Kick-off: 5 t trackless platform transfer cart

Toolrooms, press shops and machine builders ask our dealers for a way to move dies, coils and machines between halls without laying rails. We will make a self-propelled flat-deck cart, steered by a driver on foot over ordinary concrete. Plan for 100 a year.

- Payload 5 t, with a set-down shock of 7.5 t at the middle. The load's centre may lie 250 mm off the centre line and 1.1 m from the middle lengthwise.
- Clear deck of at least 3.0 x 1.75 m, at most 500 mm high. Overall at most 4.0 x 2.25 m. It turns, loaded, inside a 7 m circle.
- Speed 12 to 20 m/min. It starts and holds on a 2% slope.
- Floors differ by up to 20 mm from side to side. Only the wheels may come within 25 mm of the floor.
- On-board supply of 48 V and 3.5 kW of traction power, which our dealers' service benches cover. Four hours' work with the cart moving half the time, then recharging within 12 hours from a 230 V, 16 A socket. Battery ventilation to IEC 62485-3.
- Indoors, 0 to 40 °C, with dust and chips on the floor.
- Own mass at most 3.3 t; customers lift it with a crane and spreader.
- Wired or radio hand control, a stop on the cart, warnings at both ends, and help for the driver in noticing obstacles.
- A dealer's fitter must get battery and controls out while the cart stands on its wheels. Wearing bearings and drives must come from catalogues.
- Factory cost: 14,000 euros.

Our own shop machines, forms sheet, welds, paints, and works plastics and wood. Regular suppliers do forgings, mouldings, castings, rubber, springs, gears, heat treatment, plating and electronics.

# The design

**Keeping every wheel on a bad floor**

1. **Wheel loads.** I expect an own mass of 3.0 t, so the loaded cart weighs 8.0 t, or 78.5 kN. With a 2.5 m wheelbase, a load 1.1 m from the middle puts 49 x 2.35/2.5 = 46 kN on one end, plus about 15 kN of the cart. An offset of 250 mm adds 12.3 kNm. If one pair of wheels 1.4 m apart takes all of it, the heavier side carries 61/2 + 12.3/1.4 = 39 kN. I design for 40 kN.

2. **Three supports.** Four stiff corners lose: the treads give about 3 mm, the floor differs by 20. Two driven wheels carry one end. At the other, two casters sit on a rocker that swings about one lengthwise pin. It tilts 1.06° each way, which is 26 mm over the 1,400 mm between casters.

3. **Holding the deck level.** A free rocker would let the deck tip under an off-centre die. Two spring plungers, 305 mm from the pivot, are preloaded with 1,050 N/mm x 20.9 mm = 21.9 kN each. They hold 6.7 kNm before the rocker moves.

4. **Sprung drives.** When the deck does lean, the far drive wheel must keep its grip. Each drive hangs on a hinged arm. Under load the arm bears on the cross beams; when the wheel is light, a 38 N/mm spring pushes it down, up to 5.6°.

**A low deck that takes a dropped die**

5. **Wheels.** They are 300 mm in diameter. Drive box, arm and frame add 150 mm above them, giving a 450 mm deck. Wheels of 350 mm would use up the whole 500 mm.

6. **Frame.** Two S355 hollow sections, 250 x 100 x 12, run lengthwise under an 8 mm deck. The shock gives 73.6 x 2.5/4 = 46 kNm; over 481 cm³ for the pair that is 96 MPa, without help from the deck. Five tonnes 250 mm off the centre line load one beam with 49 x 525/550 x 2.5/4 = 29.2 kNm, or 122 MPa; own weight adds up to 19. That makes 141 against 355. A plain deck plate as stiff as the pair would be 52 mm thick and weigh 2.9 t alone, so the mass limit rules it out.

7. **Rocker.** It is a closed box with side plates of 19 mm S355, cranked under the long beams and over the wheels. At the throat the plates are 100 mm deep. A caster's 40 kN acts 252 mm away: 10.1 kNm over 63.5 cm³ is 159 MPa. With the caster swung outward the lever is 347 mm, giving 218 MPa against a yield of 345. Plates of 15.9 mm would see 261 MPa against 355, and a margin of 1.36 is too thin here. The inside corner bears more, so it has a 50 mm radius. As a curved beam, it still sees 1.52 x 218 = 331 MPa, only 4% under yield. The throat must be made deeper, or the help of floor and cover be worked out, and its strain must be measured under the proof load.

**Steering without steering motors**

8. **Speed difference steers.** Steered drive wheels would need two more motors, gears and swivels, which works against the cost aim. The cart turns about the middle of its drive axle; its far corner sweeps a radius of 3.11 m.

9. **Casters.** Each has two 80 mm wide wheels that turn independently and so roll round the swivel, where one wide wheel would scrub. Trail is 95 mm. A bought slewing ring carries the fork. One leg stands between the wheels, so no second bore has to line up.

10. **Drive.** Each wheel has a 1.75 kW, 1,500 rpm motor, a 42:1 helical-bevel reducer and a 45:20 gear pair, 94.5:1 in all. That gives 15.9 rpm and 15 m/min. The reducer alone would give 34 m/min.

| Per wheel | Nm |
|---|---|
| Rolling: 78.5 kN x 0.03 x 0.15 m / 2 | 177 |
| Starting on 2%: 78.5 x (0.045 + 0.02) x 0.15 / 2 | 383 |
| Rated: 11.1 x 94.5 x 0.9 | 940 |
| Peak, limited by the reducer's 820 Nm x 2.25 | 1,800 |
| Brake, 16 Nm x 94.5 | 1,510 |

11. **Bearings and axle.** At peak the teeth press with 1,800/0.09/cos 20° = 21 kN. An overhung pinion would put at least all of that on the reducer's output bearing, so a roller bearing NU 1007 holds its far end. The wheel turns on two spherical roller bearings 22212. The 60 mm fixed axle sees 1.7 kNm from the wheel load, or 80 MPa. At peak the teeth add up to 2.1 kNm, making 179 MPa against 650 for quenched and tempered 42CrMo4.

Rocker, arms and swivels are passive and need no motor.

**Battery and controls that come out sideways**

12. **Battery.** Twenty-four sealed 2 V, 250 Ah cells hold 12 kWh. A hatch above them would lie under the load, so the tray is a drawer. Behind a door held by four screws are four bolts and a plug. The tray then rolls out 1,107 mm to its stops, with all cells outside the body.

13. **Charging air.** A guarded fan blows through a duct along the cell valves under the lid. The charger stops if the fan does.

14. **Controls.** The control box slides out after two screws are removed and unplugs itself from three blind-mate connectors. Stop switch, pendant, radio and obstacle sensors act on a safety relay, which opens both contactors and both poles of the brake supply.

15. **Cables.** The loom lies in open hoops under the frame; leads to the casters' end pass over the rocker through grommets. Motor leads have a bow for the arms' droop. None crosses a caster swivel.

**Making 100 a year**

- Deck, brackets, drive boxes and rocker: laser- or flame-cut plate, welded. This needs no dies. The deck is three plates that fit our laser table, and two end strips.
- Beams and lifting pockets: sawn hollow section. Rails and straps: sawn bar.
- Skirts, control box and gear guards: laser-cut sheet, folded where needed, so bend radii are common to each thickness.
- Wheel cores, 200 and 400 a year: sand-cast steel with 3.5° draft, then turned. Polyurethane treads are poured on.
- Gears: 16MnCr5, hobbed and case hardened. Axles: 42CrMo4, turned and ground.
- Drive boxes are bored after welding. The rocker, at 1.64 m, is too long for our mill. Its 50.8 mm thick caster pads are machined first and welded by tongues, away from the ring seats.
- Bought: motors, reducers, brakes, encoders, bearings, slewing rings, springs, cells, charger and switchgear.

**Assembly**

1. Weld the frame upside down on its deck; paint it.
2. Fit lifting eyes, door rollers, connector sockets and fan.
3. Build each drive, lower it on to its spring, pin its hinges and draw the spring together with the droop bolt.
4. Build casters and rocker; pin the rocker between its hangers.
5. Slide in the control box; fit inlet and charger.
6. Turn the cart on to its wheels, crane the battery on to its rollers, roll it in and bolt it.
7. Lay the cables, fit corners and skirts, then test brakes and stops with the wheels raised.

**Check against the brief**

- Payload and shock: beams and drive axles hold by the sums above; the rocker's throat stays open. The deck plate between its ribs is not reckoned yet: the smallest foot that a die may stand on has to be worked out. Proof load to be tested. With a full load near the limit over the casters, the deck may lean by up to about 1.1°, and caster treads are squashed by an estimated 11%, which their supplier has yet to confirm. A coil could then roll off, so it must be lashed: at each corner a slot in the deck, outside the 3.0 m for the load, lets a hook down round the edge of a rib. Braking on the slope pulls 5 t with 5 x 2.5 + 1 = 14 kN. Two lashings at 45° to the deck and to its length then take 14 kN each: 9.9 upward, 7 across the rib and 7 along it. Over the 60 mm eye, the rib's edge of 20 x 15.9 mm sees 140 + 125 + 22 = 287 MPa against 355, reckoned as if its ends could turn. The rib holds them, so the true figure is lower.
- Deck 3.5 x 2.0 m, 450 mm high and 470 once the frame is raised, screws sunk: met.
- Overall 3,624 x 2,015 mm: met without the bumpers, which may add 376 mm in all. The stop knob stands 12 mm beyond the side; a knock there stops the cart.
- Turning circle: 6.2 m by geometry, and at most 6.8 m with bumpers. Swinging loaded casters from standstill needs an estimated 16 kNm of yaw; the drives give up to 2 x 12 kN x 0.725 m = 17.4, if the floor offers a friction of 0.61. To be tested. On dusty or very grippy floors, or with the load over the casters, the driver must roll while steering. That widens the circle, and the deepest bumpers leave only 0.2 m for it: the path has to be worked out, and the bumpers made shallower if it needs more.
- Speed 15 m/min: met. Slope: torque and brakes suffice by calculation; grip on dust with the load over the casters is to be tested.
- Floor difference: the rocker's 26 mm covers it under a centred load. An off-centre load can use up that travel, and a drive wheel may then lift; to be tested, also empty. Lean and floor ask 27 + 20 = 47 mm of its arm. The droop tube of 148 mm gives 50; one of 128 mm would stop the wheel at 31. At 47 mm, the spring is 42 mm short of its free length and presses with 1.6 kN; whether the wheel then grips is to be tested.
- Floor clearance: missed on uneven floors. It is 50 mm level, and about 29 with full lean and squashed treads on a flat floor. That leaves 4 mm for humps; to be tested on uneven floors. A 20 mm rise would leave 9 mm, so the frame must stand 20 mm higher on arms and rocker, with the deck at 470. Taller drive boxes and caster legs have to be worked out for it, and new runs for the motors' cables. Reducers and gear guards hang with the wheels and stay at 50 mm: less 3 for the treads and 20 for the floor, 27 remain, to be measured under load.
- 48 V and 3.5 kW: met.
- Four hours: 80% of the battery allows 2.4 kW on average, while loaded rolling takes 0.6 kW at the wheels. To be tested.
- Charging: 200 Ah at 35 A takes 5.7 hours plus the final stage, at about 10 A from the mains. To be tested.
- Ventilation: an estimated 40 m³/h under the lid against 3.3 required; to be tested.
- Dust and temperature: to be tested.
- Own mass: 3.0 t estimated against 3.3, but bumpers and the higher frame's parts must still be added; to be weighed. Four lifting eyes slide out for the spreader. If two bear 3.3 t, each takes 16 kN, half of its shackle's 3.25 t; the eyes themselves need a proof lift.
- Stop and warnings: met, by the knob at the side and a beacon with buzzer at each end. Hand control: met with the pendant or radio handset, which are carried loose and not drawn here. Obstacle help: missed; each end has one beam, which does not watch the full width. Someone at a corner could be run down: each end needs a pressure-sensitive bumper across it that stops the cart. Its depth has to be worked out, and it lengthens the cart.
- Service access: met. Catalogue parts: missed for the final gears, which are made to our drawings; bearings, motors and reducers are bought. So are the rocker's flanged bronze bushes, ISO 4379, 60 x 75 x 60. A question to the buyer: may the gears stay, as spares from us? A reducer without them must bear 1,800 Nm.
- Cost: not costed; it must be, against the 14,000 euros, before release. Steering by speed difference, welded plate and sawn sections serve it.

**A leaning deck and unwatched corners**

The model below does not yet have the higher frame and the bumpers. Both must be in it, the rocker's throat and the cost settled, and the question about the gears answered, before any cart is released.

design.py (build123d, millimetres) builds the pieces and their assembly, and ends with product, the parts list, where each made piece names the folder of its shop programs. Its other words: bodies: what moves as one, the first standing still; joins: how the copies of a body hold; joints: a tree, each at 0 in the pose drawn; stops: copies that meet at the end of a range; couples: gears, screws, belts and cables; followers: pushed along until they touch; rolls: how it runs on the floor; springs: their two ends; cables: drawn only; order: each copy with the way it comes from, and how far; show: about six seconds of the product at work; along: threaded on before the wire is fixed; carries: the load of its use; yearly: how many are made in a year; spec: the ratings, loads, sizes and flows of such a product; drives: what moves each axis; tools: tool points with their payload. Part 1 of 5:

FILE: design.py
"""Trackless platform transfer cart for 5 t: two driven wheels on sprung arms, two twin-wheel casters on a sprung rocker, a 48 V battery."""

import math

from build123d import *


# Stock plate
T2, T3, T5, T6, T8, T10, T13, T16, T19, T25, T51 = 1.9, 3.04, 4.76, 6.35, 7.94, 9.53, 12.7, 15.88, 19.05, 25.4, 50.8
R2, R3, R5, R10 = 2, 4, 5, 15  # inside bend radii of the 1.9, 3.04, 4.76 and 9.53 sheet
FREE = {3: 3.4, 4: 4.5, 5: 5.5, 6: 6.6, 8: 9, 10: 11, 12: 13.5, 16: 17.5}  # clearance holes, ISO 273 medium
SINK_IN = {8: 0.04, 12: 0.06}  # how far a countersunk head lies under its face
CLINCH_HOLE, WASHER_T, RING_NUT_T = {5: 6.4, 6: 8.7}, {6: 1.6, 10: 2, 16: 3, 20: 3}, 6

# Body
LENGTH, WIDTH, HEIGHT, CORNER_R = 3500, 2000, 450, 220
CORNER_X, CORNER_Y = LENGTH / 2 - CORNER_R, WIDTH / 2 - CORNER_R
DECK_Z = HEIGHT - T8
STRIP_X = 1635  # seam between the deck and its end strips
DECK_JOINT_X = 520  # the deck is butt welded from three plates that fit the laser table
CORNER_SCREWS, DECK_SINK_D = [(48, 145), (82, 145), (65, 65)], 18  # from the centre of the corner's radius
BAND_H, BAND_T, SEAM = 110, 15, 2
BAND_Z, INNER_X, INNER_Y = DECK_Z - BAND_H, LENGTH / 2 - BAND_T, WIDTH / 2 - BAND_T
CORNER_RIB_W, CORNER_RIB_Z = 50, 90

# Skirts
SKIRT_FOOT, SKIRT_TOP = 70, 330
SKIRT_LIP, DOOR_LIP, SKIRT_SLOT = 25, 40, 9.6
SKIRT_SCREW_Z, RECESS_SCREW_Z = (95, 318), (135, 318)
SKIRT_JOINT_X, JOINT_SCREW, END_SCREW = 565, 13, 13.5
RECESS_LEFT, RECESS_RIGHT, RECESS_DEPTH, RECESS_CUT = -570, 80, 30, 32
WINDOW_FOOT, WIDE_WINDOW, NARROW_WINDOW = 247, 104, 70
PLAIN_WINDOW_X, REAR_WINDOW_X, INLET_WINDOW_X, FRONT_WINDOW_X = 1005, -770, 340, 1150
RECESS_SCREW, RECESS_POST_FOOT = 12.5, 115
POST_FOOT, POST_TIP, POST_ROOT, POST_SNIPE, POST_THREAD = 80, 25, 65, 8, 12  # the posts are gussets that grow deeper toward the deck
BACKING_X, BACKING_Y, DOOR_STOP_H = (-1095, 800, 1350), (120, 440), 18
JOINT_POST_W, STIFFENER_W, FLAT_POST_T = 60, 40, 12

# Beacon and obstacle sensor at each end
BEACON_Y, BEACON_Z, BEACON_D, BEACON_BASE, BEACON_H = 48, 287, 80, 10, 62
SENSOR_Y, HOOD_Z, HOOD_W, HOOD_OUT, HOOD_UP = -47, 288, 64, 54, 36
HOOD_SCREW_Y, HOOD_SCREW_UP = 18, 24
SENSOR_H, SENSOR_SCREWS, SENSOR_HOLE = 15.5, [(-22, 34), (22, 34)], 10
SENSOR_Z = HOOD_Z - T5 - SENSOR_H / 2

# Grid under the deck
BEAM_H = 100
GRID_Z, BEAM_Z = DECK_Z - BEAM_H, DECK_Z - BEAM_H / 2
LONG_Y, LONG_W, LONG_WALL, LONG_R = 275, 250, 12, 18
CROSS_W, CROSS_WALL, CROSS_R, VENT_D, VENT_END = 100, 10, 15, 6, 70  # the vent is plug welded last, so that the tubes are gas-tight
CROSS_X = (-1450, -890, -DECK_JOINT_X, 0, DECK_JOINT_X, 890, 1450)
MIDDLE_L, OUTER_L = 2 * LONG_Y - LONG_W, INNER_Y - LONG_Y - LONG_W / 2
RIB_T, RIB_Y = 10, (-690, 0, 690)
RIB_VENT_W, RIB_VENT_H, RIB_VENT_PITCH, RIB_VENTS = 40, 15, 130, 3  # air passes from bay to bay right under the deck
WELD_PLAY = 0.4  # of a piece that drops in between two others; the fitter grinds a tight one to its place
SHORT_RIB_L, LONG_RIB_L = CROSS_X[5] - CROSS_X[4] - CROSS_W - WELD_PLAY, CROSS_X[4] - CROSS_W - WELD_PLAY

# Four ribs take lashing hooks through slots in the deck, beyond the ends of the load
LASH_X, LASH_Y, LASH_SLOT, LASH_EYE, LASH_EDGE = 1568, 700, 80, (60, 40), 20
LASH_FROM = CROSS_X[-1] + CROSS_W / 2
LASH_RIB_L, LASH_RIB_X = INNER_X - LASH_FROM - WELD_PLAY, (INNER_X + LASH_FROM) / 2

# Pockets, and the lifting eyes that slide out of them until a shackle hangs clear of the band
POCKET_H, POCKET_L, POCKET_WALL, POCKET_R, WIDE_POCKET, NARROW_POCKET = 200, 115, 8, 12, 120, 80
POCKET_Z = DECK_Z - POCKET_H / 2
POCKET_FLOOR = DECK_Z - POCKET_H + POCKET_WALL
EYE_L, EYE_H, EYE_R, EYE_TRAVEL, EYE_PLAY = 125, 80, 30, 80, 0.5
EYE_D, EYE_X, EYE_UP, EYE_SLOT_W, EYE_SLOT_UP = 34, 95, 48, 12, 14  # takes a shackle of 3.25 t, EN 13889
EYE_IN = POCKET_R + EYE_PLAY + T16 / 2  # from the pocket's outer face
GUIDE_L, GUIDE_H, GUIDE_NOTCH, MAGNET_D, MAGNET_T, MAGNET_PLAY = 110, 100, 36, 15, 5, 0.1

# The mains inlet's mouth lies just behind the skirt, so that the coupler is held and twisted outside
INLET_Z, INLET_POCKET_L, INLET_NECK, INLET_FLANGE, INLET_NOSE_D, INLET_NOSE_L = 290, 20, 32, (58, 70, 3), 30, 28

# Driven wheels
TRACK, WHEELBASE, WHEEL_D, TREAD_W, TREAD_EDGE = 1450, 2500, 300, 180, 6
AXLE_X, WHEEL_Y, AXLE_Z = WHEELBASE / 2, TRACK / 2, WHEEL_D / 2
RIM_D, HUB_L, CORE_DRAFT, CORE_FILLET = 250, 192, 3.5, 5
PILOT_D, PILOT_L, SHOULDER_D, SHOULDER_L = 154, 5, 100, 112
BEARING_ID, BEARING_OD, BEARING_W = 60, 110, 28  # spherical roller bearing 22212, ISO 15
SEAT_TIGHT = 0.03  # N7, as the outer rings turn
DRIVE_CORE = dict(width=TREAD_W, rim_in=214, web=80, hub_l=HUB_L, hub_d=172, seat=BEARING_OD - SEAT_TIGHT, shoulder_d=SHOULDER_D, shoulder_l=SHOULDER_L, pilot=PILOT_D)
SLEEVE_D, SEAL_W = 75, 10  # shaft seal 75 x 110 x 10, DIN 3760
SLEEVE_BORE, END_PLAY, LEAD_IN = 60.2, 0.25, 1
SHIM_BORE, SHIM_D, SHIM_T = 60.1, 75, 2  # DIN 988; the fitter picks 0 to 4 mm to suit the gap as welded
SPACER_STEP, COLLAR_PLAY = 5, 1  # a spacer's collar centres it in the hub until the axle comes
DRIVE_SPACER = dict(bore=SLEEVE_BORE, end=72, collar=SHOULDER_D - COLLAR_PLAY, length=SHOULDER_L)
CORD, GROOVE_D, GROOVE_W, GROOVE_IN = 2.5, 64.1, 3.3, 5  # O-ring 60 x 2.5 between sleeve and axle, ISO 3601
BEARING_END = SHOULDER_L / 2 + BEARING_W
PIN_D, PIN_BORE, PIN_OUT, PIN_CHAMFER, LONG_PIN_L = 59.97, 60.05, 18, 3, 329
KEEPER_W, KEEPER_L, KEEPER_PITCH, KEEPER_FLAT, KEEPER_PLAY = 30, 100, 70, 21, 0.4  # axle keeper, DIN 15058
KEEPER_OFF = KEEPER_FLAT + KEEPER_PLAY + KEEPER_W / 2
KEEPER_HOLES = [(s * KEEPER_PITCH / 2, -KEEPER_OFF) for s in (-1, 1)]

# Final gears
MODULE, GEAR_TEETH, PINION_TEETH, BACKLASH, PRESSURE_ANGLE = 4, 45, 20, 0.2, 20
CENTRES = MODULE * (GEAR_TEETH + PINION_TEETH) / 2
GEAR_W, GEAR_NECK, GEAR_NECK_D, GEAR_BORE, GEAR_RECESS, GEAR_RECESS_D = 40, 26, 164, 90, 4, PILOT_D + 0.05
GEAR_PCD, GEAR_SCREWS, GEAR_CBORE_D, GEAR_CBORE, GEAR_THREAD = 132, 6, 18, 14, 22
GEAR_PIN_D, GEAR_PIN_L, GEAR_PIN_HOLE, GEAR_FILLET = 10, 40, 22, 2
PINION_W, PINION_BORE, PINION_Z, PINION_HUB_D, PINION_WASHER_D, WASHER_SINK_D = 46, 40.02, 27, 62, 41, 27
KEY_W, KEY_H, KEY_L, KEY_SINK, KEY_SEAT, KEYWAY_TO = 12, 8, 63, 5, 11.97, 23.3  # parallel key, DIN 6885

# The pinion runs between two bearings: the reducer's, and one on a journal that is bolted into its face
NU_ID, NU_RACE, NU_OD, NU_W, NU_SHOULDER_D = 35, 42, 62, 14, 56  # cylindrical roller bearing NU 1007, ISO 15; clearance C3, as both rings sit tight
GAP_SEAL_D, GAP_SEAL_RELIEF = PINION_WASHER_D + 1, 1  # a greased gap round the washer keeps the tread's grit out of the rollers
JOURNAL_D, JOURNAL_L, JOURNAL_STEP = 35.01, 13.8, 1  # k5; shorter than the ring, so that the bolt clamps it
JOURNAL_FLANGE_D, JOURNAL_FLANGE_T, JOURNAL_RECESS_D, JOURNAL_RECESS = 50, 7.5, 40.5, 3.3
PINION_SEAT_D, PINION_SEAT = 50.02, 6
JOURNAL_Z = PINION_Z + PINION_W - PINION_SEAT  # from the shoulder of the reducer's shaft
NU_Z = JOURNAL_Z + JOURNAL_FLANGE_T + JOURNAL_STEP
BEARING_PLATE_R, BEARING_PLATE_FILLET = 43, 10

# Drive box, from the wheel's centre
SHORT_SIDE, LONG_SIDE = 100, 174  # to the cheeks' inner faces
BOX_GAP = SHORT_SIDE + LONG_SIDE
DRIVE_Y = WHEEL_Y + (SHORT_SIDE - LONG_SIDE) / 2
DRIVE_TOP = GRID_Z - T19 - T16 - AXLE_Z
CHEEK_REAR, CHEEK_FRONT, CHEEK_FOOT, CHEEK_CUTS = -260, 200, -80, (25, 120)
TIE_X, TIE_H = (-237, 178), 60
TOP_REAR, TOP_FRONT, TOP_W, SEAT_REAR, SEAT_FRONT = -310, 250, 334, -390, 260
DRIVE_BOLTS = [(x, y) for x in (-285, 225) for y in (-110, 0, 110)]
DRIVE_DOWELS, DOWEL_D, DOWEL_L, DOWEL_TIGHT, DOWEL_FREE = [(-285, 55), (225, 55)], 12, 30, 11.98, 12.03
DOWEL_SLOT = (16, 12.3)  # the second dowel only clocks the drive
ACCESS_D, PINION_ACCESS_D = 20, 90
GUARD_W, GUARD_Y, GUARD_FOOT, GUARD_SCREW_Y, GUARD_SCREW_Z = 74, -133, -99, 15, 128
GUARD_CUTS, GUARD_LAP, SHIELD_GAP = ((96, 51), (80, 80)), 10, 0.5
SIDE_HUB_D, SHIELD_HUB_D, WASHER_ROOM_D = 176, 216, 54

# Each drive hangs on an arm that is hinged under a long beam. Loaded, the arm bears on the cross beams; when its wheel carries less than 5 kN,
# a spring keeps that wheel on the floor with 4 kN or more, while the deck leans as far as the rocker lets it
HINGE_X, HINGE_Y, NOSE_R, SEAT_EYE_L, SEAT_EYE_SLOPE = (-345, 215), 215, 28, 170, 15
HINGE_Z = GRID_Z - T19 - NOSE_R
ARM_Y, ARM_W, ARM_L, ARM_R = 272, 150, 210, 40
HINGE_D, HINGE_BUSH_D, HINGE_BUSH_L, HINGE_FLANGE_D, HINGE_FLANGE_T = 20, 23, 10, 30, 1.5  # flanged wrapped bush, ISO 3547
FLOATING_BUSH_L = 25  # the rear eye's flanges locate the arm; the front eye has a plain bush, ISO 3547, and floats between its lugs
HINGE_SCREW_D, HINGE_SCREW_L, HINGE_THREAD, HINGE_HEAD = 19.96, 70, 22, (30, 14)  # shoulder screw, ISO 7379
HINGE_LUG_W, HINGE_LUG_R, HINGE_HOLE = 90, 30, 20.2  # the lugs are welded in on a mandrel, with the arm clamped to the beams
HINGE_GAP = HINGE_SCREW_L - WASHER_T[20] - 2 * T19
DRIVE_COIL_X, DRIVE_COIL_D, DRIVE_COIL_WIRE, DRIVE_COIL_FREE, DRIVE_COIL_HOLE = -190, 112, 12, 200, 118
SPRING_PAD_D, SPRING_PAD_T, SPRING_PAD_SPIGOT_D, SPRING_PAD_L = 125, 8, 84, 40
DRIVE_COIL_AT, DRIVE_COIL_L = (DRIVE_COIL_X, WHEEL_Y - DRIVE_Y), BEAM_H + T19 - SPRING_PAD_T
DROOP_TUBE_D, DROOP_TUBE_WALL, DROOP_TUBE_L, DROOP_HOLE, DROOP_WASHER_D = 30, 6, 148, 36, 62
DROOP_Z = DECK_Z - SPRING_PAD_L - DROOP_TUBE_L
DROOP_EDGE = (WHEEL_Y + DROOP_WASHER_D / 2 - HINGE_Y, HINGE_Z - DROOP_Z)
DROOP = math.degrees(math.atan2(DROOP_EDGE[1], DROOP_EDGE[0]) + math.asin((NOSE_R - T16) / math.hypot(*DROOP_EDGE)))

# Gearmotor
FLANGE_D, FLANGE_T, SPIGOT_D, SPIGOT_BORE, FLANGE_PCD = 200, 16, 130, 130.04, 165  # flanges FT165 on the reducer and FF165 on the motor, IEC 60072
REDUCER_RATIO, OUTPUT_D, OUTPUT_L, OUTPUT_THREAD, INPUT_OFF, INPUT_L = 42, 40, 70, 28, 110, 150
MOTOR_D, MOTOR_L, MOTOR_FLANGE_T, MOTOR_SHAFT_D, MOTOR_SHAFT_L = 140, 280, 12, 24, 50
MOTOR_KEY_W, MOTOR_KEY_H, MOTOR_KEY_L = 8, 7, 40
MOTOR_LEAD_X, MOTOR_LEAD_Y, MOTOR_LEAD_Z = 15, 115, -162
BRAKE_D, BRAKE_L, BRAKE_PCD, BRAKE_BORE, BRAKE_PLUG = 130, 58, 112, 20, (73, -40)
LEVER_Z, LEVER_T, YOKE_R, YOKE_W, LEVER_L, LEVER_D, LEVER_SWING = -25, 8, 70, 10, 250, 10, 10  # the brake's hand release
ENCODER_D, ENCODER_L, ENCODER_BORE, ENCODER_EAR, ENCODER_PLUG = 58, 40, 12, 36, (40, -24)
MOTOR_X, MOTOR_Y = AXLE_X - CENTRES - INPUT_L, WHEEL_Y - LONG_SIDE - T19 - INPUT_OFF
MOTOR_TORQUE, MOTOR_RPM, EFFICIENCY, REDUCER_TORQUE = 11.1, 1500, 0.9, 820
RATIO = REDUCER_RATIO * GEAR_TEETH / PINION_TEETH

# Casters: two crowned wheels that turn each by itself, so that they roll round the swivel
CASTER_Y, TRAIL, CASTER_W, CROWN_R, CASTER_EDGE = 700, 95, 80, 1000, 4
BALL_ID, BALL_OD, BALL_W, CASTER_SHOULDER_D, CASTER_SHOULDER_L = 50, 90, 20, 82, 46  # ball bearing 6210-2RS, ISO 15; clearance C3 for the tight seat
CASTER_HUB_L = CASTER_SHOULDER_L + 2 * BALL_W
CASTER_CORE = dict(width=CASTER_W, rim_in=224, web=32, hub_l=CASTER_HUB_L, hub_d=130, seat=BALL_OD - SEAT_TIGHT, shoulder_d=CASTER_SHOULDER_D, shoulder_l=CASTER_SHOULDER_L)
CASTER_SPACER = dict(bore=BALL_ID + 0.2, end=60, collar=CASTER_SHOULDER_D - COLLAR_PLAY, length=CASTER_SHOULDER_L)
SUPPORT_BORE, SUPPORT_D, SUPPORT_T = 50.1, 62, 3  # support washer, DIN 988
TWIN_Y = T25 / 2 + SUPPORT_T + CASTER_HUB_L / 2
SHORT_PIN_D, SHORT_PIN_L, SHORT_PIN_BORE, SHORT_PIN_THREAD = 49.98, 201, 50.03, 34
FORK_Z, FORK_T, LEG_R, LEG_REAR, LEG_FRONT, LEG_NOSE = 310, 18, 60, -120, 80, 30
FORK_REAR, FORK_FRONT, FORK_W, FORK_R, FORK_RECESS = -130, 90, 180, 40, 4
SLEW_ID, SLEW_RACE, SLEW_OD, SLEW_H, SLEW_STEP = 100, 172, 230, 32, 4
SLEW_IN_PCD, SLEW_OUT_PCD, SLEW_SCREWS, SLEW_PILOT_D, SLEW_CBORE, SLEW_PLAY = 140, 206, 8, 110, 11, 0.1
SLEW_Z = FORK_Z + FORK_T
PAD_D, PAD_FILLET, PAD_RECESS = 238, 20, 2
PAD_Z = SLEW_Z + SLEW_H + SLEW_STEP - PAD_RECESS

# Rocker: a closed box, whose seams all end 50 or more from the slewing rings' seats
PIVOT_Z, ROCKER_GAP, ROCKER_BELLY, ROCKER_WAIST, ROCKER_FILLET, WELD_LAND = 225, 140, 132, 319.5, 10, 8
ROCKER_KNEE, ROCKER_SLOPE, ROCKER_RISER, ROCKER_THROAT_R = 386, 56, 415, 50
FLOOR_Z, COVER_Z, TONGUE_Y = ROCKER_BELLY + WELD_LAND, ROCKER_WAIST - WELD_LAND - T10, ROCKER_RISER + WELD_LAND
BOSS_D, BOSS_L, BOSS_BORE, BOSS_RELIEF, BOSS_HOLE, BOSS_SEAT = 148, 190, 75, 66, 148.4, 54.5  # a wall so thick that the seams leave the bore round
NIPPLE_THREAD, GREASE_D, NIPPLE_ACCESS_D = 10, 7, 30
BUSH_D, BUSH_BORE, BUSH_L, BUSH_FLANGE, BUSH_FLANGE_D = 75.07, 60.07, 52.5, 7.5, 83  # flanged bush 60 x 75 x 60, ISO 4379, pressed in after welding; the bore closes by the interference
HANGER_GAP, PIVOT_PIN_D, PIVOT_PIN_L = BOSS_L + 2 * (BUSH_FLANGE + SHIM_T + END_PLAY), 59.8, 264  # the pin is slimmer than the axles, as the boss is not bored after welding
HANGER_SHOULDER, HANGER_EDGE, HANGER_FOOT_W, HANGER_FOOT = 70, 30, 180, 145
HANGER_HOLE, GROMMET_D, GROMMET_Z = 60, 25, 333  # both hangers are welded in on a mandrel with a distance tube
STOP_Y, STOP_W, STOP_L, STOP_Z = 310, 100, 180, GRID_Z - T16  # it meets the straight waist, short of the throat
STOP_EDGE = (STOP_Y + STOP_W / 2, STOP_Z - PIVOT_Z)
ROCK = math.degrees(math.atan2(STOP_EDGE[1], STOP_EDGE[0]) - math.asin((ROCKER_WAIST - PIVOT_Z) / math.hypot(*STOP_EDGE)))

# Two plungers, preloaded with 22 kN each, hold the deck level up to 6.7 kNm; an uneven floor overcomes them
PLUNGER_Y, PLUNGER_D, PLUNGER_L, PLUNGER_HEAD, PLUNGER_PLAY = 305, 20, 200, 12.5, 0.5
CUP_D, CUP_T, CUP_SPIGOT_D, CUP_L = 122, 10, 70, 78.5
COIL_D, COIL_WIRE, COIL_FREE = 120, 24, 165
COIL_Z = FLOOR_Z + T10 + CUP_T
COIL_L = STOP_Z - PLUNGER_HEAD - CUP_T - COIL_Z
PLUNGER_STROKE = COIL_L - 2 * (CUP_L - CUP_T)

# Battery
CELL_W, CELL_L, CELL_H, CELL_GAP, ROW_GAP, CELL_ROWS, ROW_CELLS = 150, 158, 240, 1, 5, 6, 4
POLE_Y, POLE_H, LINK_W, LINK_SLOT, SPRING_WASHER_T = 45, 10, 25, 12, 2
CELL_X = [(k - (CELL_ROWS - 1) / 2) * (CELL_W + ROW_GAP) for k in range(CELL_ROWS)]
CELL_Y = [(k - (ROW_CELLS - 1) / 2) * (CELL_L + CELL_GAP) for k in range(ROW_CELLS)]
SHORT_LINK, LONG_LINK, END_POLE_Y = CELL_L + CELL_GAP - 2 * POLE_Y, CELL_W + ROW_GAP, CELL_Y[-1] + POLE_Y
FLOOR_CLEAR, BATTERY_Y, TRAY_L, TRAY_W, TRAY_H, TRAY_RIM = 50, 260, 928, 645, CELL_H + T3, 714
CELL_TOP = FLOOR_CLEAR + TRAY_H
POLE_Z = CELL_TOP + POLE_H
CLAMP_W, CLAMP_T, CLAMP_SCREW_Y = 40, 8, 343
PARTITION_X, PARTITION_H = [(a + b) / 2 for a, b in zip(CELL_X, CELL_X[1:])], 120
CLAMP_X = PARTITION_X[::2]
LUG_L, LUG_UP = 42, 6
LID_BAR_L, LID_BAR_W, LID_BAR_H, LID_SPACER_L = 520, 20, 16, 26
BATTERY_LID_Z, BATTERY_LID_T, BATTERY_LID_L, LID_NOTCH = CELL_TOP + CLAMP_T + LID_BAR_H, 3, 924, (22, 50)
FUSE_X, FUSE_L, FUSE_H, FUSE_PITCH, FITTING_PLATE, FITTING_Z = -200, 110, 30, 90, (130, 50), 200
PLUG_X, PLUG_L, PLUG_H, PLUG_POLE, PLUG_PITCH = 340, 80, 26, 13, 66

# The tray is a drawer: two tail rollers run between rails, its runners on two rollers at the door, and it comes right out of the body
ROLLER_D, ROLLER_W, ROLLER_GAP, STUD_D, STUD_L, STUD_THREAD, STUD_HOLE, STUD_NUT_T = 40, 20, 0.8, 18, 36.5, 19, 18.02, 9  # cam follower KR 40, ISO 7063
RAIL_X, RAIL_W, RAIL_H, RAIL_REAR, RAIL_FRONT, RAIL_PLAY = 472, 25, 30, -500, 950, 1
RAIL_Z = (FLOOR_CLEAR, FLOOR_CLEAR + RAIL_H + ROLLER_D + RAIL_PLAY)
STRAP_W, STRAP_T, STRAP_Y, STOP_STRAP_Y, DOOR_STRAP_Y = 60, 20, (-270, 200), 665, 925
STRAP_X, FRONT_Y = RAIL_X + RAIL_W + STRAP_T / 2, DOOR_STRAP_Y + STRAP_W / 2
TAIL_Y, TAIL_Z, TAIL_END, TAIL_NOSE, ROLLER_PAD_D = -470, FLOOR_CLEAR + RAIL_H + ROLLER_D / 2, 25, 70, 44
RUNNER_Z, RUNNER_W, RUNNER_REAR = 200, 20, -300
SIDE_TOP, SIDE_R, LIFT_HOLE_D, LIFT_HOLE_Y, LIFT_HOLE_Z = 322, 10, 20, 250, 304
FRONT_L, FRONT_FOOT, FRONT_TOP, HAND_HOLE, HAND_HOLE_AT = 1056, 110, 255, (120, 36), (110, 210)
TRAY_BOLT_Z, TRAY_BOLT_HOLE, TRAY_BOLT_THREAD = (130, 235), 13, 24

# A fan draws air from above the floor into a duct as wide as the battery. The duct blows it along the cells' valves under the lid,
# and over the lid through the bays of the grid; it leaves at the tray's front, and under the door
FAN_W, FAN_T, FAN_BORE, FAN_PITCH, FAN_HUB_D, FAN_BLADES, FAN_LEAD = 120, 25, 116, 105, 44, 7, 40
DUCT_W, DUCT_L, DUCT_GAP, DUCT_FLANGE, DUCT_Z = 910, 160, 3, 25, CELL_TOP - T3
FAN_Y, FAN_Z = BATTERY_Y - TRAY_RIM / 2 - DUCT_GAP - DUCT_L / 2, DUCT_Z - FAN_T
GRILLE_SLOT, GRILLE_PITCH, GRILLE_SLOTS, FAN_GUARD_WIRE = 8, 12, 9, 1.6

# Control panel
PANEL_X, PANEL_Y = (RECESS_LEFT + RECESS_RIGHT) / 2, -WIDTH / 2 + RECESS_DEPTH
PANEL_W, PANEL_FOOT, PANEL_RETURN = 640, 100, 32
CONTROL_Z, LEGEND_Z, LEGEND_SIZE, LEGEND_T = 205, 275, (50, 18), 1.5
LEGEND_X = [-486 + 137 * k for k in range(4)]
STOP_AT, GAUGE_AT, BUZZER_AT, KEY_AT = [(x, CONTROL_Z) for x in LEGEND_X]
RESET_AT, PENDANT_AT = (-138, CONTROL_Z), (-312, 130)
ANTENNA_AT, ANTENNA_SIZE = (45, CONTROL_Z), (28, 140, 12)  # a flat antenna in the panel's colour
SMALL_NECK, LARGE_NECK, NECK_PLAY = 22, 52, 0.3  # mounting holes of 22.3, IEC 60947-5-1, and of 52 mm gauges
NECK_L, SMALL_BACK, LARGE_BACK, BEACON_BACK, STOP_STROKE, STOP_POLE = 18, 35, 60, 25, 6, 15
COMB_LEFT, COMB_RIGHT, COMB_OUT, COMB_IN = -540, 72, 6, 42
COMB_TEETH, COMB_TOOTH, COMB_FIRST, COMB_PITCH = 5, (36, 22), -515, 76

# Control box: a drawer that slides out through the recess and unplugs itself
RETURN_PLAY = 0.4  # between the box and each return of the panel, before the powder coat
CASE_W, CASE_FRONT, CASE_BACK, CASE_FLANGE, LID_Z = PANEL_W - 2 * (T2 + RETURN_PLAY), PANEL_Y + 5, -540, 22, 304
BEARER_W, BEARER_T, BEARER_Y, BEARER_FROM, BEARER_TO = 40, 15, (-780, -580), -610, 570
CASE_Y, CASE_D, CASE_H = (CASE_FRONT + CASE_BACK) / 2, CASE_BACK - CASE_FRONT, LID_Z - PANEL_FOOT
CASE_RUNNER_FRONT, CASE_RUNNER_FLANGE, CASE_PLAY = -925, 25, 1
LID_SCREW_IN, LID_SCREW_Y, PANEL_SCREW_Y, PANEL_SCREW_Z = 13, (-900, -600), PANEL_Y + 20, (130, 280)
LOCK_X, LOCK_Z, LOCK_LUG_W, LOCK_LUG_FOOT = (-510, 20), 320, 30, 310
CHASSIS_W, CHASSIS_D, CHASSIS_Z = 610, 405, PANEL_FOOT + T2 + T10
COMB_SCREWS = [(PANEL_X + x, PANEL_Y + 30) for x in (-250, 0, 250)]
CHASSIS_SCREWS = [(PANEL_X + x, CASE_BACK - 22) for x in (-280, 280)]
ENTRY_PITCH, DOCK_ENTRIES, CABLE_Z = 35, 5, 265
ENTRY_X = [-50 - ENTRY_PITCH * k for k in range(3 * DOCK_ENTRIES)]
DOCK_X, DOCK_Y, DOCK_FROM, DOCK_TO, DOCK_FOOT = ENTRY_X[DOCK_ENTRIES // 2::DOCK_ENTRIES], CASE_BACK + T5 + 34, -565, -10, 232
DOCK_FLANGE, DOCK_FLANGE_T, DOCK_SCREWS, DOCK_PLAY, DOCK_LEAD_IN = (168, 56), 4, [(-60, -21), (60, 21)], 0.6, 2.5
DOCK_NOSE, DOCK_NOSE_L, DOCK_HOOD, DOCK_HOOD_L, DOCK_DEPTH, DOCK_BACK = (156, 20), 28, (166, 28), 25, 20, 12
CHARGER_X, CHARGER_L, CHARGER_W, CHARGER_H, CHARGER_FOOT, CHARGER_BOLT, CHARGER_OUT_X = 280, 300, 160, 85, 5, 120, 200
CHARGER_Y, CHARGER_FAN = sum(BEARER_Y) / 2, (260, 310)
EARTH_X, EARTH_POLE, EARTH_LUG_T, EARTH_LUG_L, EARTH_LUG_UP, EARTH_WASHER_T = 450, 9.5, 1, 22, 3.5, 0.7
HOOP_W, HOOP_L, HOOP_FOOT, HOOP_FLANGE, HOOP_X, HOOP_Y = 30, 130, 256, 19, 605, -405
HOOPS_ALONG = [(15, HOOP_Y), (535, HOOP_Y)] + [(x, 0) for x in CROSS_X[:2] + CROSS_X[-2:]]
HOOPS_ACROSS = [(-HOOP_X, -LONG_Y)] + [(HOOP_X, y) for y in (-LONG_Y, LONG_Y, RIB_Y[2])]

# Switchgear on the mounting plate: place, size, and sockets on top with the cable that each takes
POWER, MOTOR_LEAD, TWIN, SIGNAL, EARTH = 10, 8.5, 7, 5, 3.5  # cable diameters: 25 mm2, 16 mm2, 2 x 2.5 mm2, multicore, 2.5 mm2
FOOT_T, FOOT_L, SOCKET_H, SOCKET_IN = 4, 16, 8, 3
DRIVER = dict(size=(130, 110, 55), sockets=dict(a1=(-18, 25, MOTOR_LEAD), a2=(-53, 25, MOTOR_LEAD), encoder=(52, 25, SIGNAL), plus=(15, -35, POWER), minus=(-15, -35, POWER), logic=(45, -35, SIGNAL)))
BLOCK = dict(size=(60, 150, 40), sockets=dict(plus=(-17.5, 55, POWER), minus=(17.5, 55, POWER), left=(17.5, 15, POWER), right=(17.5, -15, POWER), feed=(-17.5, -60, POWER), charger=(-17.5, -25, POWER), converter=(17.5, -42, TWIN), monitor=(17.5, -63, SIGNAL)))
CONTACTOR = dict(size=(70, 56, 50), sockets=dict(feed=(0, -14, POWER), left=(24, 13, POWER), right=(24, -13, POWER), tap=(-24, -14, SIGNAL), coil=(-26, 14, SIGNAL), mirror=(-10, 14, SIGNAL)))
RESISTOR = dict(size=(36, 50, 16), sockets=dict(first=(-8, 12, SIGNAL), second=(8, 12, SIGNAL)))
CONVERTER = dict(size=(70, 110, 40), sockets=dict(supply=(-18, -38, TWIN), board=(-18, -12, SIGNAL), plc=(18, -15, SIGNAL), key=(18, -40, SIGNAL)))
PLC = dict(size=(120, 80, 62), sockets=dict(board=(-48, 26, SIGNAL), left=(-20, 26, SIGNAL), right=(20, 26, SIGNAL), supply=(48, 26, SIGNAL), safety=(-20, 5, SIGNAL), radio=(48, 0, SIGNAL), monitor=(-48, -10, SIGNAL), pendant=(-25, -26, SIGNAL), buzzer=(5, -26, SIGNAL)))
SAFETY = dict(size=(90, 80, 70), sockets=dict(board=(-33, 30, SIGNAL), brakes=(-11, 30, SIGNAL), front=(11, 30, SIGNAL), rear=(33, 30, SIGNAL), first_coil=(-33, 10, SIGNAL), first_mirror=(-11, 10, SIGNAL),
                                              plc=(33, 10, SIGNAL), second_coil=(-33, -10, SIGNAL), second_mirror=(-11, -10, SIGNAL),
                                              stop=(-33, -30, SIGNAL), pendant=(-11, -30, SIGNAL), reset=(11, -30, SIGNAL), radio=(33, -30, SIGNAL)))
MONITOR = dict(size=(45, 60, 30), sockets=dict(supply=(-10, 16, SIGNAL), plc=(10, 0, SIGNAL), gauge=(-10, -16, SIGNAL)))
RADIO = dict(size=(60, 80, 35), sockets=dict(plc=(-15, 0, SIGNAL), stop=(-15, -27, SIGNAL), antenna=(18, -22, SIGNAL)))
GEAR_AT = {"left driver": (DRIVER, -277, -645), "right driver": (DRIVER, -137, -645), "block": (BLOCK, -382.5, -660),
           "first contactor": (CONTACTOR, -512, -803), "second contactor": (CONTACTOR, -410, -803), "resistor": (RESISTOR, -430, -900),
           "converter": (CONVERTER, 0, -645), "plc": (PLC, -140, -820), "safety": (SAFETY, -262, -820), "monitor": (MONITOR, -345, -825), "radio": (RADIO, 10, -820)}
GEAR_SCREW_AT = [(x, y + s * (unit["size"][1] + FOOT_L) / 2) for unit, x, y in GEAR_AT.values() for s in (-1, 1)]

# Output board
BOARD_W, BOARD_L, BOARD_T, BOARD_R, BOARD_X, BOARD_Y, STANDOFF_H = 120, 150, 1.6, 3, -482, -665, 8
BOARD_HOLES = [(sx * (BOARD_W / 2 - 5), sy * (BOARD_L / 2 - 5)) for sx in (-1, 1) for sy in (-1, 1)]
BOARD_OUTPUTS = ("rear beacon", "front beacon", "left brake", "right brake")
BOARD_PLUGS = {**{name: (22 * k, 15) for k, name in zip((-2, -1, 1, 2), BOARD_OUTPUTS)}, "supply": (-36, 58), "safety": (-12, 58), "tow": (16, 58), "return": (0, -24), "plc": (0, -58)}

X, Y, Z = Vector(1, 0, 0), Vector(0, 1, 0), Vector(0, 0, 1)
UP, DOWN = (Align.CENTER, Align.CENTER, Align.MIN), (Align.CENTER, Align.CENTER, Align.MAX)
SIDES = (1, -1)  # left, right


def circle(pcd, count, start=0):
    """Places on a pitch circle."""
    return [(pcd / 2 * math.cos(a), pcd / 2 * math.sin(a)) for a in (math.radians(start + 360 * k / count) for k in range(count))]


FLANGE_HOLES = circle(FLANGE_PCD, 4, 45)
GEAR_HOLES, GEAR_PIN_HOLES = circle(GEAR_PCD, GEAR_SCREWS), circle(GEAR_PCD, 2, 90)
SLEW_IN_HOLES, SLEW_OUT_HOLES = (circle(pcd, SLEW_SCREWS, 180 / SLEW_SCREWS) for pcd in (SLEW_IN_PCD, SLEW_OUT_PCD))
BRAKE_HOLES = circle(BRAKE_PCD, 3, 30)


def outline(points, plane=Plane.XY):
    """A closed sketch through the points."""
    with BuildSketch(plane) as sketch:
        with BuildLine():
            Polyline(*points, close=True)
        make_face()
    return sketch.sketch


def half_section(points):
    """The half section of a turned piece, from (diameter, z)."""
    return outline([(d / 2, z) for d, z in points], Plane.XZ)


def folded(plane, points, thickness, radius):
    """The section of a bent sheet whose middle runs through the points."""
    with BuildSketch(plane) as sketch:
        with BuildLine():
            FilletPolyline(*points, radius=radius + thickness / 2)
        trace(line_width=thickness)
    return sketch.sketch


def hollow_section(plane, width, height, wall, radius):
    """A rectangular hollow section, EN 10210."""
    with BuildSketch(plane) as sketch:
        RectangleRounded(width, height, radius)
        RectangleRounded(width - 2 * wall, height - 2 * wall, radius - wall, mode=Mode.SUBTRACT)
    return sketch.sketch


def rounds(points, diameter, plane=Plane.XY):
    """Circles of one size, for holes and bosses."""
    with BuildSketch(plane) as sketch:
        with Locations(*points):
            Circle(diameter / 2)
    return sketch.sketch


def through(points, diameter, plane=Plane.XY, reach=60):
    """Drills through the piece that is being built."""
    extrude(rounds(points, diameter, plane), amount=reach, both=True, mode=Mode.SUBTRACT)


def blind(points, thread, core, depth, plane):
    """Blind threads along the plane's normal, drilled half a diameter deeper."""
    extrude(rounds(points, thread, plane), amount=depth, mode=Mode.SUBTRACT)
    extrude(rounds(points, core, plane), amount=depth + thread / 2, mode=Mode.SUBTRACT)


def bored(centre, diameter, thickness):
    """Bores through a plate that lies about z = 0, with a lead-in on both faces."""
    end, mouth = thickness / 2, diameter + 2 * LEAD_IN
    with Locations(centre):
        add(revolve(half_section([(0, -end), (mouth, -end), (diameter, LEAD_IN - end), (diameter, end - LEAD_IN), (mouth, end), (0, end)]), Axis.Z, mode=Mode.PRIVATE), mode=Mode.SUBTRACT)


def toothed(teeth):
    """An involute spur gear's outline, with a tooth on +x."""
    pitch = MODULE * teeth / 2
    base, tip, root = pitch * math.cos(math.radians(PRESSURE_ANGLE)), pitch + MODULE, pitch - 1.25 * MODULE
    involute = lambda r: math.sqrt(r * r - base * base) / base - math.acos(base / r)
    half = lambda r: (math.pi * MODULE / 2 - BACKLASH) / (2 * pitch) + involute(pitch) - involute(max(r, base))
    polar = lambda r, a: (r * math.cos(a), r * math.sin(a))
    foot, blend = root + 0.45 * MODULE, (0.38 if root < base else 0.18) * MODULE / root
    start = max(base, foot)
    radii = [start + (tip - start) * (k / 6) ** 1.5 for k in range(7)]
    with BuildLine() as tooth:
        for s in SIDES:
            Spline(*[polar(r, s * half(r)) for r in radii])
            if foot < base:
                Line(polar(foot, s * half(foot)), polar(base, s * half(foot)))
            RadiusArc(polar(foot, s * half(foot)), polar(root, s * (half(root) + blend)), s * MODULE / 2)
        RadiusArc(polar(tip, -half(tip)), polar(tip, half(tip)), -tip)
        RadiusArc(polar(root, half(root) + blend), polar(root, 2 * math.pi / teeth - half(root) - blend), -root)
    return Face(Wire([edge.rotate(Axis.Z, 360 * k / teeth) for k in range(teeth) for edge in tooth.edges()]))


def flat_bar(width, thickness, length):
    """A sawn length of flat bar along x, standing on edge."""
    with BuildPart() as bar:
        with BuildSketch(Plane.YZ):
            Rectangle(thickness, width)
        extrude(amount=length / 2, both=True)
    return bar.part


# ---------------------------------------------------------------- deck and grid

def deck_field(x0, x1, holes=()):
    """The part of the deck between two seams, about its own middle."""
    with BuildPart() as deck:
        with BuildSketch():
            with Locations((-(x0 + x1) / 2, 0)):
                RectangleRounded(LENGTH, WIDTH, CORNER_R)
            Rectangle(x1 - x0, 2 * WIDTH, mode=Mode.INTERSECT)
        extrude(amount=T8)
        for x, y in holes:
            with Locations((x, y, T8)):
                CounterSinkHole(FREE[8] / 2, DECK_SINK_D / 2, counter_sink_angle=90)
    return deck.part


DECK_HOLES = [(CORNER_X + x - (DECK_JOINT_X + STRIP_X) / 2, s * (CORNER_Y + y)) for s in SIDES for x, y in CORNER_SCREWS]


def make_middle_deck():
    return deck_field(-DECK_JOINT_X, DECK_JOINT_X)


def make_outer_deck():
    """Its two slots let lashing hooks down to the ribs under them."""
    with BuildPart() as deck:
        add(deck_field(DECK_JOINT_X, STRIP_X, DECK_HOLES))
        with BuildSketch():
            with Locations(*[(LASH_X - (DECK_JOINT_X + STRIP_X) / 2, s * LASH_Y) for s in SIDES]):
                RectangleRounded(LASH_SLOT, LASH_SLOT, 15)
        extrude(amount=T8, mode=Mode.SUBTRACT)
    return deck.part


def make_deck_strip():
    return deck_field(STRIP_X, LENGTH / 2)


def make_long_beam():
    with BuildPart() as beam:
        extrude(hollow_section(Plane.YZ, LONG_W, BEAM_H, LONG_WALL, LONG_R), amount=INNER_X, both=True)
    return beam.part


def cross_beam(length):
    with BuildPart() as beam:
        extrude(hollow_section(Plane.XZ, CROSS_W, BEAM_H, CROSS_WALL, CROSS_R), amount=length / 2, both=True)
        through([(0, VENT_END - length / 2)], VENT_D, Plane.XY.offset(-BEAM_H / 2), BEAM_H / 2)
    return beam.part


def make_middle_cross_beam():
    return cross_beam(MIDDLE_L)


def make_outer_cross_beam():
    return cross_beam(OUTER_L)


def make_short_rib():
    return flat_bar(BEAM_H, RIB_T, SHORT_RIB_L)


def make_long_rib():
    """Notched along the edge that is welded to the deck, so that no bay over the battery is closed at its top."""
    with BuildPart() as rib:
        with BuildSketch():
            Rectangle(LONG_RIB_L, BEAM_H)
            with Locations((0, BEAM_H / 2)):
                with GridLocations(RIB_VENT_PITCH, 0, RIB_VENTS, 1):
                    RectangleRounded(RIB_VENT_W, 2 * RIB_VENT_H, 10, mode=Mode.SUBTRACT)
        extrude(amount=T10 / 2, both=True)
    return rib.part


def make_lashing_rib():
    """A hook reaches round its upper edge, through the slot in the deck."""
    with BuildPart() as rib:
        with BuildSketch():
            Rectangle(LASH_RIB_L, BEAM_H)
            with Locations((LASH_X - LASH_RIB_X, (BEAM_H - LASH_EYE[1]) / 2 - LASH_EDGE)):
                SlotOverall(*LASH_EYE, mode=Mode.SUBTRACT)
        extrude(amount=T16 / 2, both=True)
    return rib.part


def make_side_band():
    return flat_bar(BAND_H, BAND_T, 2 * CORNER_X - SEAM)


def make_end_band():
    return flat_bar(BAND_H, BAND_T, 2 * CORNER_Y - SEAM)


EYE_SCREW = (EYE_X - POCKET_L / 2, POCKET_FLOOR + EYE_SLOT_UP - POCKET_Z)


def pocket(width, length=POCKET_L, eye=True):
    """A short length of hollow section along y, behind a window that lies at +y."""
    with BuildPart() as tube:
        extrude(hollow_section(Plane.XZ, width, POCKET_H, POCKET_WALL, POCKET_R), amount=length / 2, both=True)
        if eye:
            extrude(rounds([EYE_SCREW], 10, Plane.YZ), amount=width, mode=Mode.SUBTRACT)
    return tube.part


def make_wide_pocket():
    return pocket(WIDE_POCKET)


def make_narrow_pocket():
    return pocket(NARROW_POCKET)


def make_inlet_pocket():
    return pocket(NARROW_POCKET, INLET_POCKET_L, eye=False)


def pocket_back(width, inlet=False):
    with BuildPart() as back:
        with BuildSketch():
            RectangleRounded(width - POCKET_WALL, POCKET_H - POCKET_WALL, POCKET_R - POCKET_WALL / 2)
        extrude(amount=T8)
        if inlet:
            through([(0, INLET_Z - POCKET_Z)], INLET_NECK + NECK_PLAY)
        else:
            through([(width / 2 - EYE_IN, POCKET_FLOOR + EYE_H / 2 - POCKET_Z)], MAGNET_D + MAGNET_PLAY)
    return back.part


def make_wide_back():
    return pocket_back(WIDE_POCKET)


def make_narrow_back():
    return pocket_back(NARROW_POCKET)


def make_inlet_back():
    return pocket_back(NARROW_POCKET, inlet=True)


def make_lifting_eye():
    """Drawn out, it bears up under the band and down on the pocket's floor; its origin is the foot of its tail."""
    run = EYE_TRAVEL - (EYE_SLOT_W - 10) / 2  # the slot ends on an M10 screw
    with BuildPart() as eye:
        with BuildSketch() as sketch:
            Rectangle(EYE_L, EYE_H, align=Align.MIN)
            fillet(sketch.vertices().group_by(Axis.X)[-1], EYE_R)
            with Locations((EYE_X - run / 2, EYE_SLOT_UP)):
                SlotCenterToCenter(run, EYE_SLOT_W, mode=Mode.SUBTRACT)
        extrude(amount=T16 / 2, both=True)
        through([(EYE_X, EYE_UP)], EYE_D)
    return eye.part


def make_eye_guide():
    """Its notch lets a finger into the stowed eye."""
    with BuildPart() as guide:
        with BuildSketch():
            Rectangle(GUIDE_L, GUIDE_H, align=Align.MIN)
            with Locations((GUIDE_L, EYE_UP)):
                SlotCenterToCenter(2 * (GUIDE_L - EYE_X), GUIDE_NOTCH, mode=Mode.SUBTRACT)
        extrude(amount=T8 / 2, both=True)
    return guide.part


def make_wheel_seat():
    """The plate of a drive's arm; its two legs run toward -y, to the hinges."""
    middle, length, tips = (SEAT_REAR + SEAT_FRONT) / 2, SEAT_FRONT - SEAT_REAR, ARM_Y - DRIVE_Y
    with BuildPart() as seat:
        with BuildSketch():
            with Locations((middle, tips)):
                RectangleRounded(length, TOP_W / 2 - tips, 10, align=(Align.CENTER, Align.MIN))
                RectangleRounded(length - 2 * ARM_W, 2 * ARM_L, ARM_R, mode=Mode.SUBTRACT)
        extrude(amount=T19 / 2, both=True)
        through(DRIVE_BOLTS, 16)
        through(DRIVE_DOWELS, DOWEL_TIGHT)
        through([DRIVE_COIL_AT], DRIVE_COIL_HOLE)
    return seat.part


def make_seat_eye():
    """Welded under a leg of the wheel seat; its origin is the hinge."""
    with BuildPart() as eye:
        with BuildSketch():
            with BuildLine():
                nose = CenterArc((0, 0), NOSE_R, 90, 180 + SEAT_EYE_SLOPE)
                belly = PolarLine(nose @ 1, SEAT_EYE_L - (nose @ 1).X, SEAT_EYE_SLOPE, length_mode=LengthMode.HORIZONTAL)
                Polyline(belly @ 1, (SEAT_EYE_L, NOSE_R), nose @ 0)
            make_face()
        extrude(amount=T25 / 2, both=True)
        bored((0, 0), HINGE_BUSH_D, T25)
    return eye.part


def make_hinge_lug():
    """Welded under a long beam; its origin is the hinge."""
    with BuildPart() as lug:
        with BuildSketch():
            with BuildLine():
                nose = CenterArc((0, 0), HINGE_LUG_R, 195, 150)
                Polyline(nose @ 1, (HINGE_LUG_W / 2, GRID_Z - HINGE_Z), (-HINGE_LUG_W / 2, GRID_Z - HINGE_Z), nose @ 0)
            make_face()
        extrude(amount=T19 / 2, both=True)
        bored((0, 0), HINGE_HOLE, T19)
    return lug.part


def make_spring_pad():
    """Its back, on z = 0, is welded under the deck; it centres a drive's spring and takes the droop bolt."""
    c = LEAD_IN
    with BuildPart() as pad:
        revolve(half_section([(16, 0), (SPRING_PAD_D, 0), (SPRING_PAD_D, SPRING_PAD_T), (SPRING_PAD_SPIGOT_D, SPRING_PAD_T), (SPRING_PAD_SPIGOT_D, SPRING_PAD_L - c),
                              (SPRING_PAD_SPIGOT_D - 2 * c, SPRING_PAD_L), (16, SPRING_PAD_L)]), Axis.Z)
    return pad.part


def make_drive_spring():
    return ring(DRIVE_COIL_D - 2 * DRIVE_COIL_WIRE, DRIVE_COIL_D, DRIVE_COIL_L)


def make_droop_tube():
    return ring(DROOP_TUBE_D - 2 * DROOP_TUBE_WALL, DROOP_TUBE_D, DROOP_TUBE_L)


def make_droop_washer():
    """The drive comes down on it when the cart is lifted."""
    return ring(FREE[16], DROOP_WASHER_D, T10)


def make_pivot_hanger():
    """Stands between the long beams and bears under them; its origin is the pivot."""
    half = [(HANGER_FOOT_W / 2, HANGER_FOOT), (MIDDLE_L / 2 + HANGER_SHOULDER, GRID_Z - HANGER_EDGE), (MIDDLE_L / 2 + HANGER_SHOULDER, GRID_Z), (MIDDLE_L / 2, GRID_Z), (MIDDLE_L / 2, DECK_Z)]
    with BuildPart() as hanger:
        extrude(outline([(y, z - PIVOT_Z) for y, z in half] + [(-y, z - PIVOT_Z) for y, z in reversed(half)]), amount=T19 / 2, both=True)
        bored((0, 0), HANGER_HOLE, T19)
        through([(0, GROMMET_Z - PIVOT_Z)], GROMMET_D)
        through(KEEPER_HOLES, 12)
    return hanger.part


def make_rocker_stop():
    with BuildPart() as stop:
        with BuildSketch():
            RectangleRounded(STOP_L, STOP_W, 4)
        extrude(amount=T16)
    return stop.part


BEARER_X = (BEARER_FROM + BEARER_TO) / 2

BEARER_TAPS = [(x - BEARER_X, 0) for x in (CHARGER_X - CHARGER_BOLT, CHARGER_X + CHARGER_BOLT)]


def make_bearer():
    with BuildPart() as bearer:
        Box(BEARER_TO - BEARER_FROM, BEARER_W, BEARER_T)
        through(BEARER_TAPS, 8)
        through([(EARTH_X - BEARER_X, 0)], 6)
    return bearer.part


def make_cable_hoop():
    half, rise, rim = (HOOP_L - T3) / 2, GRID_Z - HOOP_FOOT - T3 / 2, HOOP_L / 2 + HOOP_FLANGE
    with BuildPart() as hoop:
        extrude(folded(Plane.XZ, [(-rim, rise), (-half, rise), (-half, T3 / 2), (half, T3 / 2), (half, rise), (rim, rise)], T3, R3), amount=HOOP_W / 2, both=True)
    return hoop.part


def mitred_bar(length, width, height):
    """A bar along x whose end at +x is sawn at 45 degrees for a lead-in, with the point at +y."""
    with BuildPart() as bar:
        extrude(outline([(0, -width / 2), (length - width, -width / 2), (length, width / 2), (0, width / 2)]), amount=height / 2, both=True)
    return bar.part


def make_battery_rail():
    return mitred_bar(RAIL_FRONT - RAIL_REAR, RAIL_W, RAIL_H)


def strap(hole=0, z=0, taps=()):
    """Hangs the rails from the grid; z counts from the floor."""
    with BuildPart() as bar:
        with Locations((0, 0, FLOOR_CLEAR)):
            Box(STRAP_T, STRAP_W, GRID_Z - FLOOR_CLEAR, align=UP)
        if hole:
            through([(0, z)], hole, Plane.YZ)
        if taps:
            blind(taps, 10, 8.5, TRAY_BOLT_THREAD, Plane.XZ.offset(-STRAP_W / 2))
    return bar.part


DOOR_ROLLER_Z, STRAP_TAPS = RUNNER_Z - ROLLER_D / 2, [(0, z) for z in TRAY_BOLT_Z]


def make_rail_strap():
    return strap()


def make_stop_strap():
    """Its screw ends the tail roller's run."""
    return strap(16, TAIL_Z)


def make_door_strap():
    return strap(STUD_HOLE, DOOR_ROLLER_Z, STRAP_TAPS)


FAN_HOLES = [(sx * FAN_PITCH / 2, sy * FAN_PITCH / 2) for sx in SIDES for sy in SIDES]


def make_fan_bracket():
    """The duct: a hat under the long beam. The fan's seat lies on z = 0, with the origin on its axis; the slots keep fingers out of the fan."""
    half, top, rim = (DUCT_W + T3) / 2, GRID_Z - DUCT_Z - T3 / 2, DUCT_W / 2 + DUCT_FLANGE
    with BuildPart() as bracket:
        extrude(folded(Plane.XZ, [(-rim, top), (-half, top), (-half, T3 / 2), (half, T3 / 2), (half, top), (rim, top)], T3, R3), amount=DUCT_L / 2, both=True)
        with BuildSketch():
            for y in ((k - (GRILLE_SLOTS - 1) / 2) * GRILLE_PITCH for k in range(GRILLE_SLOTS)):
                with Locations((0, y)):
                    SlotOverall(round(math.sqrt(FAN_BORE ** 2 - 4 * y ** 2)), GRILLE_SLOT)
        extrude(amount=T3, mode=Mode.SUBTRACT)
        through(FAN_HOLES, 4)
    return bracket.part


def make_duct_back():
    with BuildPart() as back:
        with BuildSketch():
            Rectangle(DUCT_W + 2 * T3, GRID_Z - DUCT_Z, align=(Align.CENTER, Align.MIN))
        extrude(amount=T3)
    return back.part


def make_case_runner():
    """The inner face of its web lies on x = 0, and z counts from the floor."""
    foot, top = PANEL_FOOT - T3 / 2, GRID_Z - BEARER_T - T3 / 2
    with BuildPart() as runner:
        extrude(folded(Plane.XZ, [(-CASE_RUNNER_FLANGE, foot), (T3 / 2, foot), (T3 / 2, top), (CASE_RUNNER_FLANGE, top)], T3, R3), amount=(CASE_BACK - CASE_RUNNER_FRONT) / 2, both=True)
    return runner.part


DOCK_TAPS = [(x + u, CABLE_Z + v) for x in DOCK_X for u, v in DOCK_SCREWS]


def dock_openings(size, x=0, z=0):
    """The cut-outs and threads for three connectors, in a plate whose origin lies at x, z."""
    with BuildSketch() as openings:
        with Locations(*[(u - x, CABLE_Z - z) for u in DOCK_X]):
            RectangleRounded(size[0] + DOCK_PLAY, size[1] + DOCK_PLAY, 2)
    extrude(openings.sketch, amount=T5, mode=Mode.SUBTRACT)
    through([(u - x, v - z) for u, v in DOCK_TAPS], 5)


def make_dock_plate():
    with BuildPart() as plate:
        extrude(outline([(DOCK_FROM, DOCK_FOOT), (DOCK_TO, DOCK_FOOT), (DOCK_TO, GRID_Z), (DOCK_FROM, GRID_Z)]), amount=T5)
        dock_openings(DOCK_HOOD)
    return plate.part


# ---------------------------------------------------------------- posts, skirts and corners

def post(width, depth, foot, top, taps):
    """An upright bar behind the skirts; its face lies on y = 0, and z counts from the floor."""
    with BuildPart() as bar:
        with Locations((0, depth / 2, foot)):
            Box(width, depth, top - foot, align=UP)
        if taps:
            through(taps, 6, Plane.XZ)
    return bar.part


JOINT_POST = (JOINT_POST_W, FLAT_POST_T, POST_FOOT, BAND_Z, [(s * JOINT_SCREW, z) for s in SIDES for z in SKIRT_SCREW_Z])
DOOR_STIFFENER = (STIFFENER_W, FLAT_POST_T, POST_FOOT, SKIRT_TOP, [(0, z) for z in SKIRT_SCREW_Z])
PANEL_LUG = (LOCK_LUG_W, FLAT_POST_T, LOCK_LUG_FOOT, GRID_Z, [(0, LOCK_Z)])


def gusset(foot, screws=()):
    """A post on edge, notched round the band and welded up to the deck; the skirt lies on x = 0, and y counts from the floor."""
    notch = BAND_T - T3
    with BuildPart() as plate:
        extrude(outline([(0, foot), (POST_TIP, foot), (POST_ROOT, BAND_Z), (POST_ROOT, DECK_Z), (notch + POST_SNIPE, DECK_Z), (notch, DECK_Z - POST_SNIPE), (notch, BAND_Z), (0, BAND_Z)]), amount=T16 / 2, both=True)
        if screws:
            blind([(z, 0) for z in screws], 6, 5, POST_THREAD, Plane.YZ)
    return plate.part


def make_end_post():
    return gusset(POST_FOOT, SKIRT_SCREW_Z)


def make_recess_post():
    return gusset(RECESS_POST_FOOT, RECESS_SCREW_Z)


def make_backing_post():
    """A long skirt or a joint post bears on it when it is pushed."""
    return gusset(POST_FOOT)


def make_joint_post():
    return post(*JOINT_POST)


def make_panel_lug():
    return post(*PANEL_LUG)


def make_door_stop():
    """Takes a push on the door's stiffener, and lets the battery pass under it."""
    return flat_bar(DOOR_STOP_H, FLAT_POST_T, STIFFENER_W)


def make_door_stiffener():
    return post(*DOOR_STIFFENER)


def column(u, heights=SKIRT_SCREW_Z):
    return [(u, z) for z in heights]


# Each skirt as seen from outside: left edge, right edge, screws, windows
SIDE_END, SIDE_SCREW, END_END, END_SCREW_U = CORNER_X - SEAM / 2, CORNER_X - END_SCREW, CORNER_Y - SEAM / 2, CORNER_Y - END_SCREW
JOINT_IN, JOINT_OUT = SKIRT_JOINT_X - SEAM / 2, SKIRT_JOINT_X + SEAM / 2
RECESS_POST_U = (RECESS_LEFT - RECESS_SCREW, RECESS_RIGHT + RECESS_SCREW)
PANEL_REAR = (-SIDE_END, RECESS_LEFT, column(-SIDE_SCREW) + column(RECESS_POST_U[0], RECESS_SCREW_Z), [(REAR_WINDOW_X, WIDE_WINDOW)])
PANEL_MIDDLE = (RECESS_RIGHT, JOINT_IN, column(RECESS_POST_U[1], RECESS_SCREW_Z) + column(SKIRT_JOINT_X - JOINT_SCREW), [(INLET_WINDOW_X, NARROW_WINDOW)])
PANEL_FRONT = (JOINT_OUT, SIDE_END, column(SKIRT_JOINT_X + JOINT_SCREW) + column(SIDE_SCREW), [(FRONT_WINDOW_X, NARROW_WINDOW)])
PLAIN_FRONT = (-SIDE_END, -JOINT_OUT, column(-SIDE_SCREW) + column(-SKIRT_JOINT_X - JOINT_SCREW), [(-PLAIN_WINDOW_X, WIDE_WINDOW)])
PLAIN_REAR = (JOINT_OUT, SIDE_END, column(SKIRT_JOINT_X + JOINT_SCREW) + column(SIDE_SCREW), [(PLAIN_WINDOW_X, WIDE_WINDOW)])
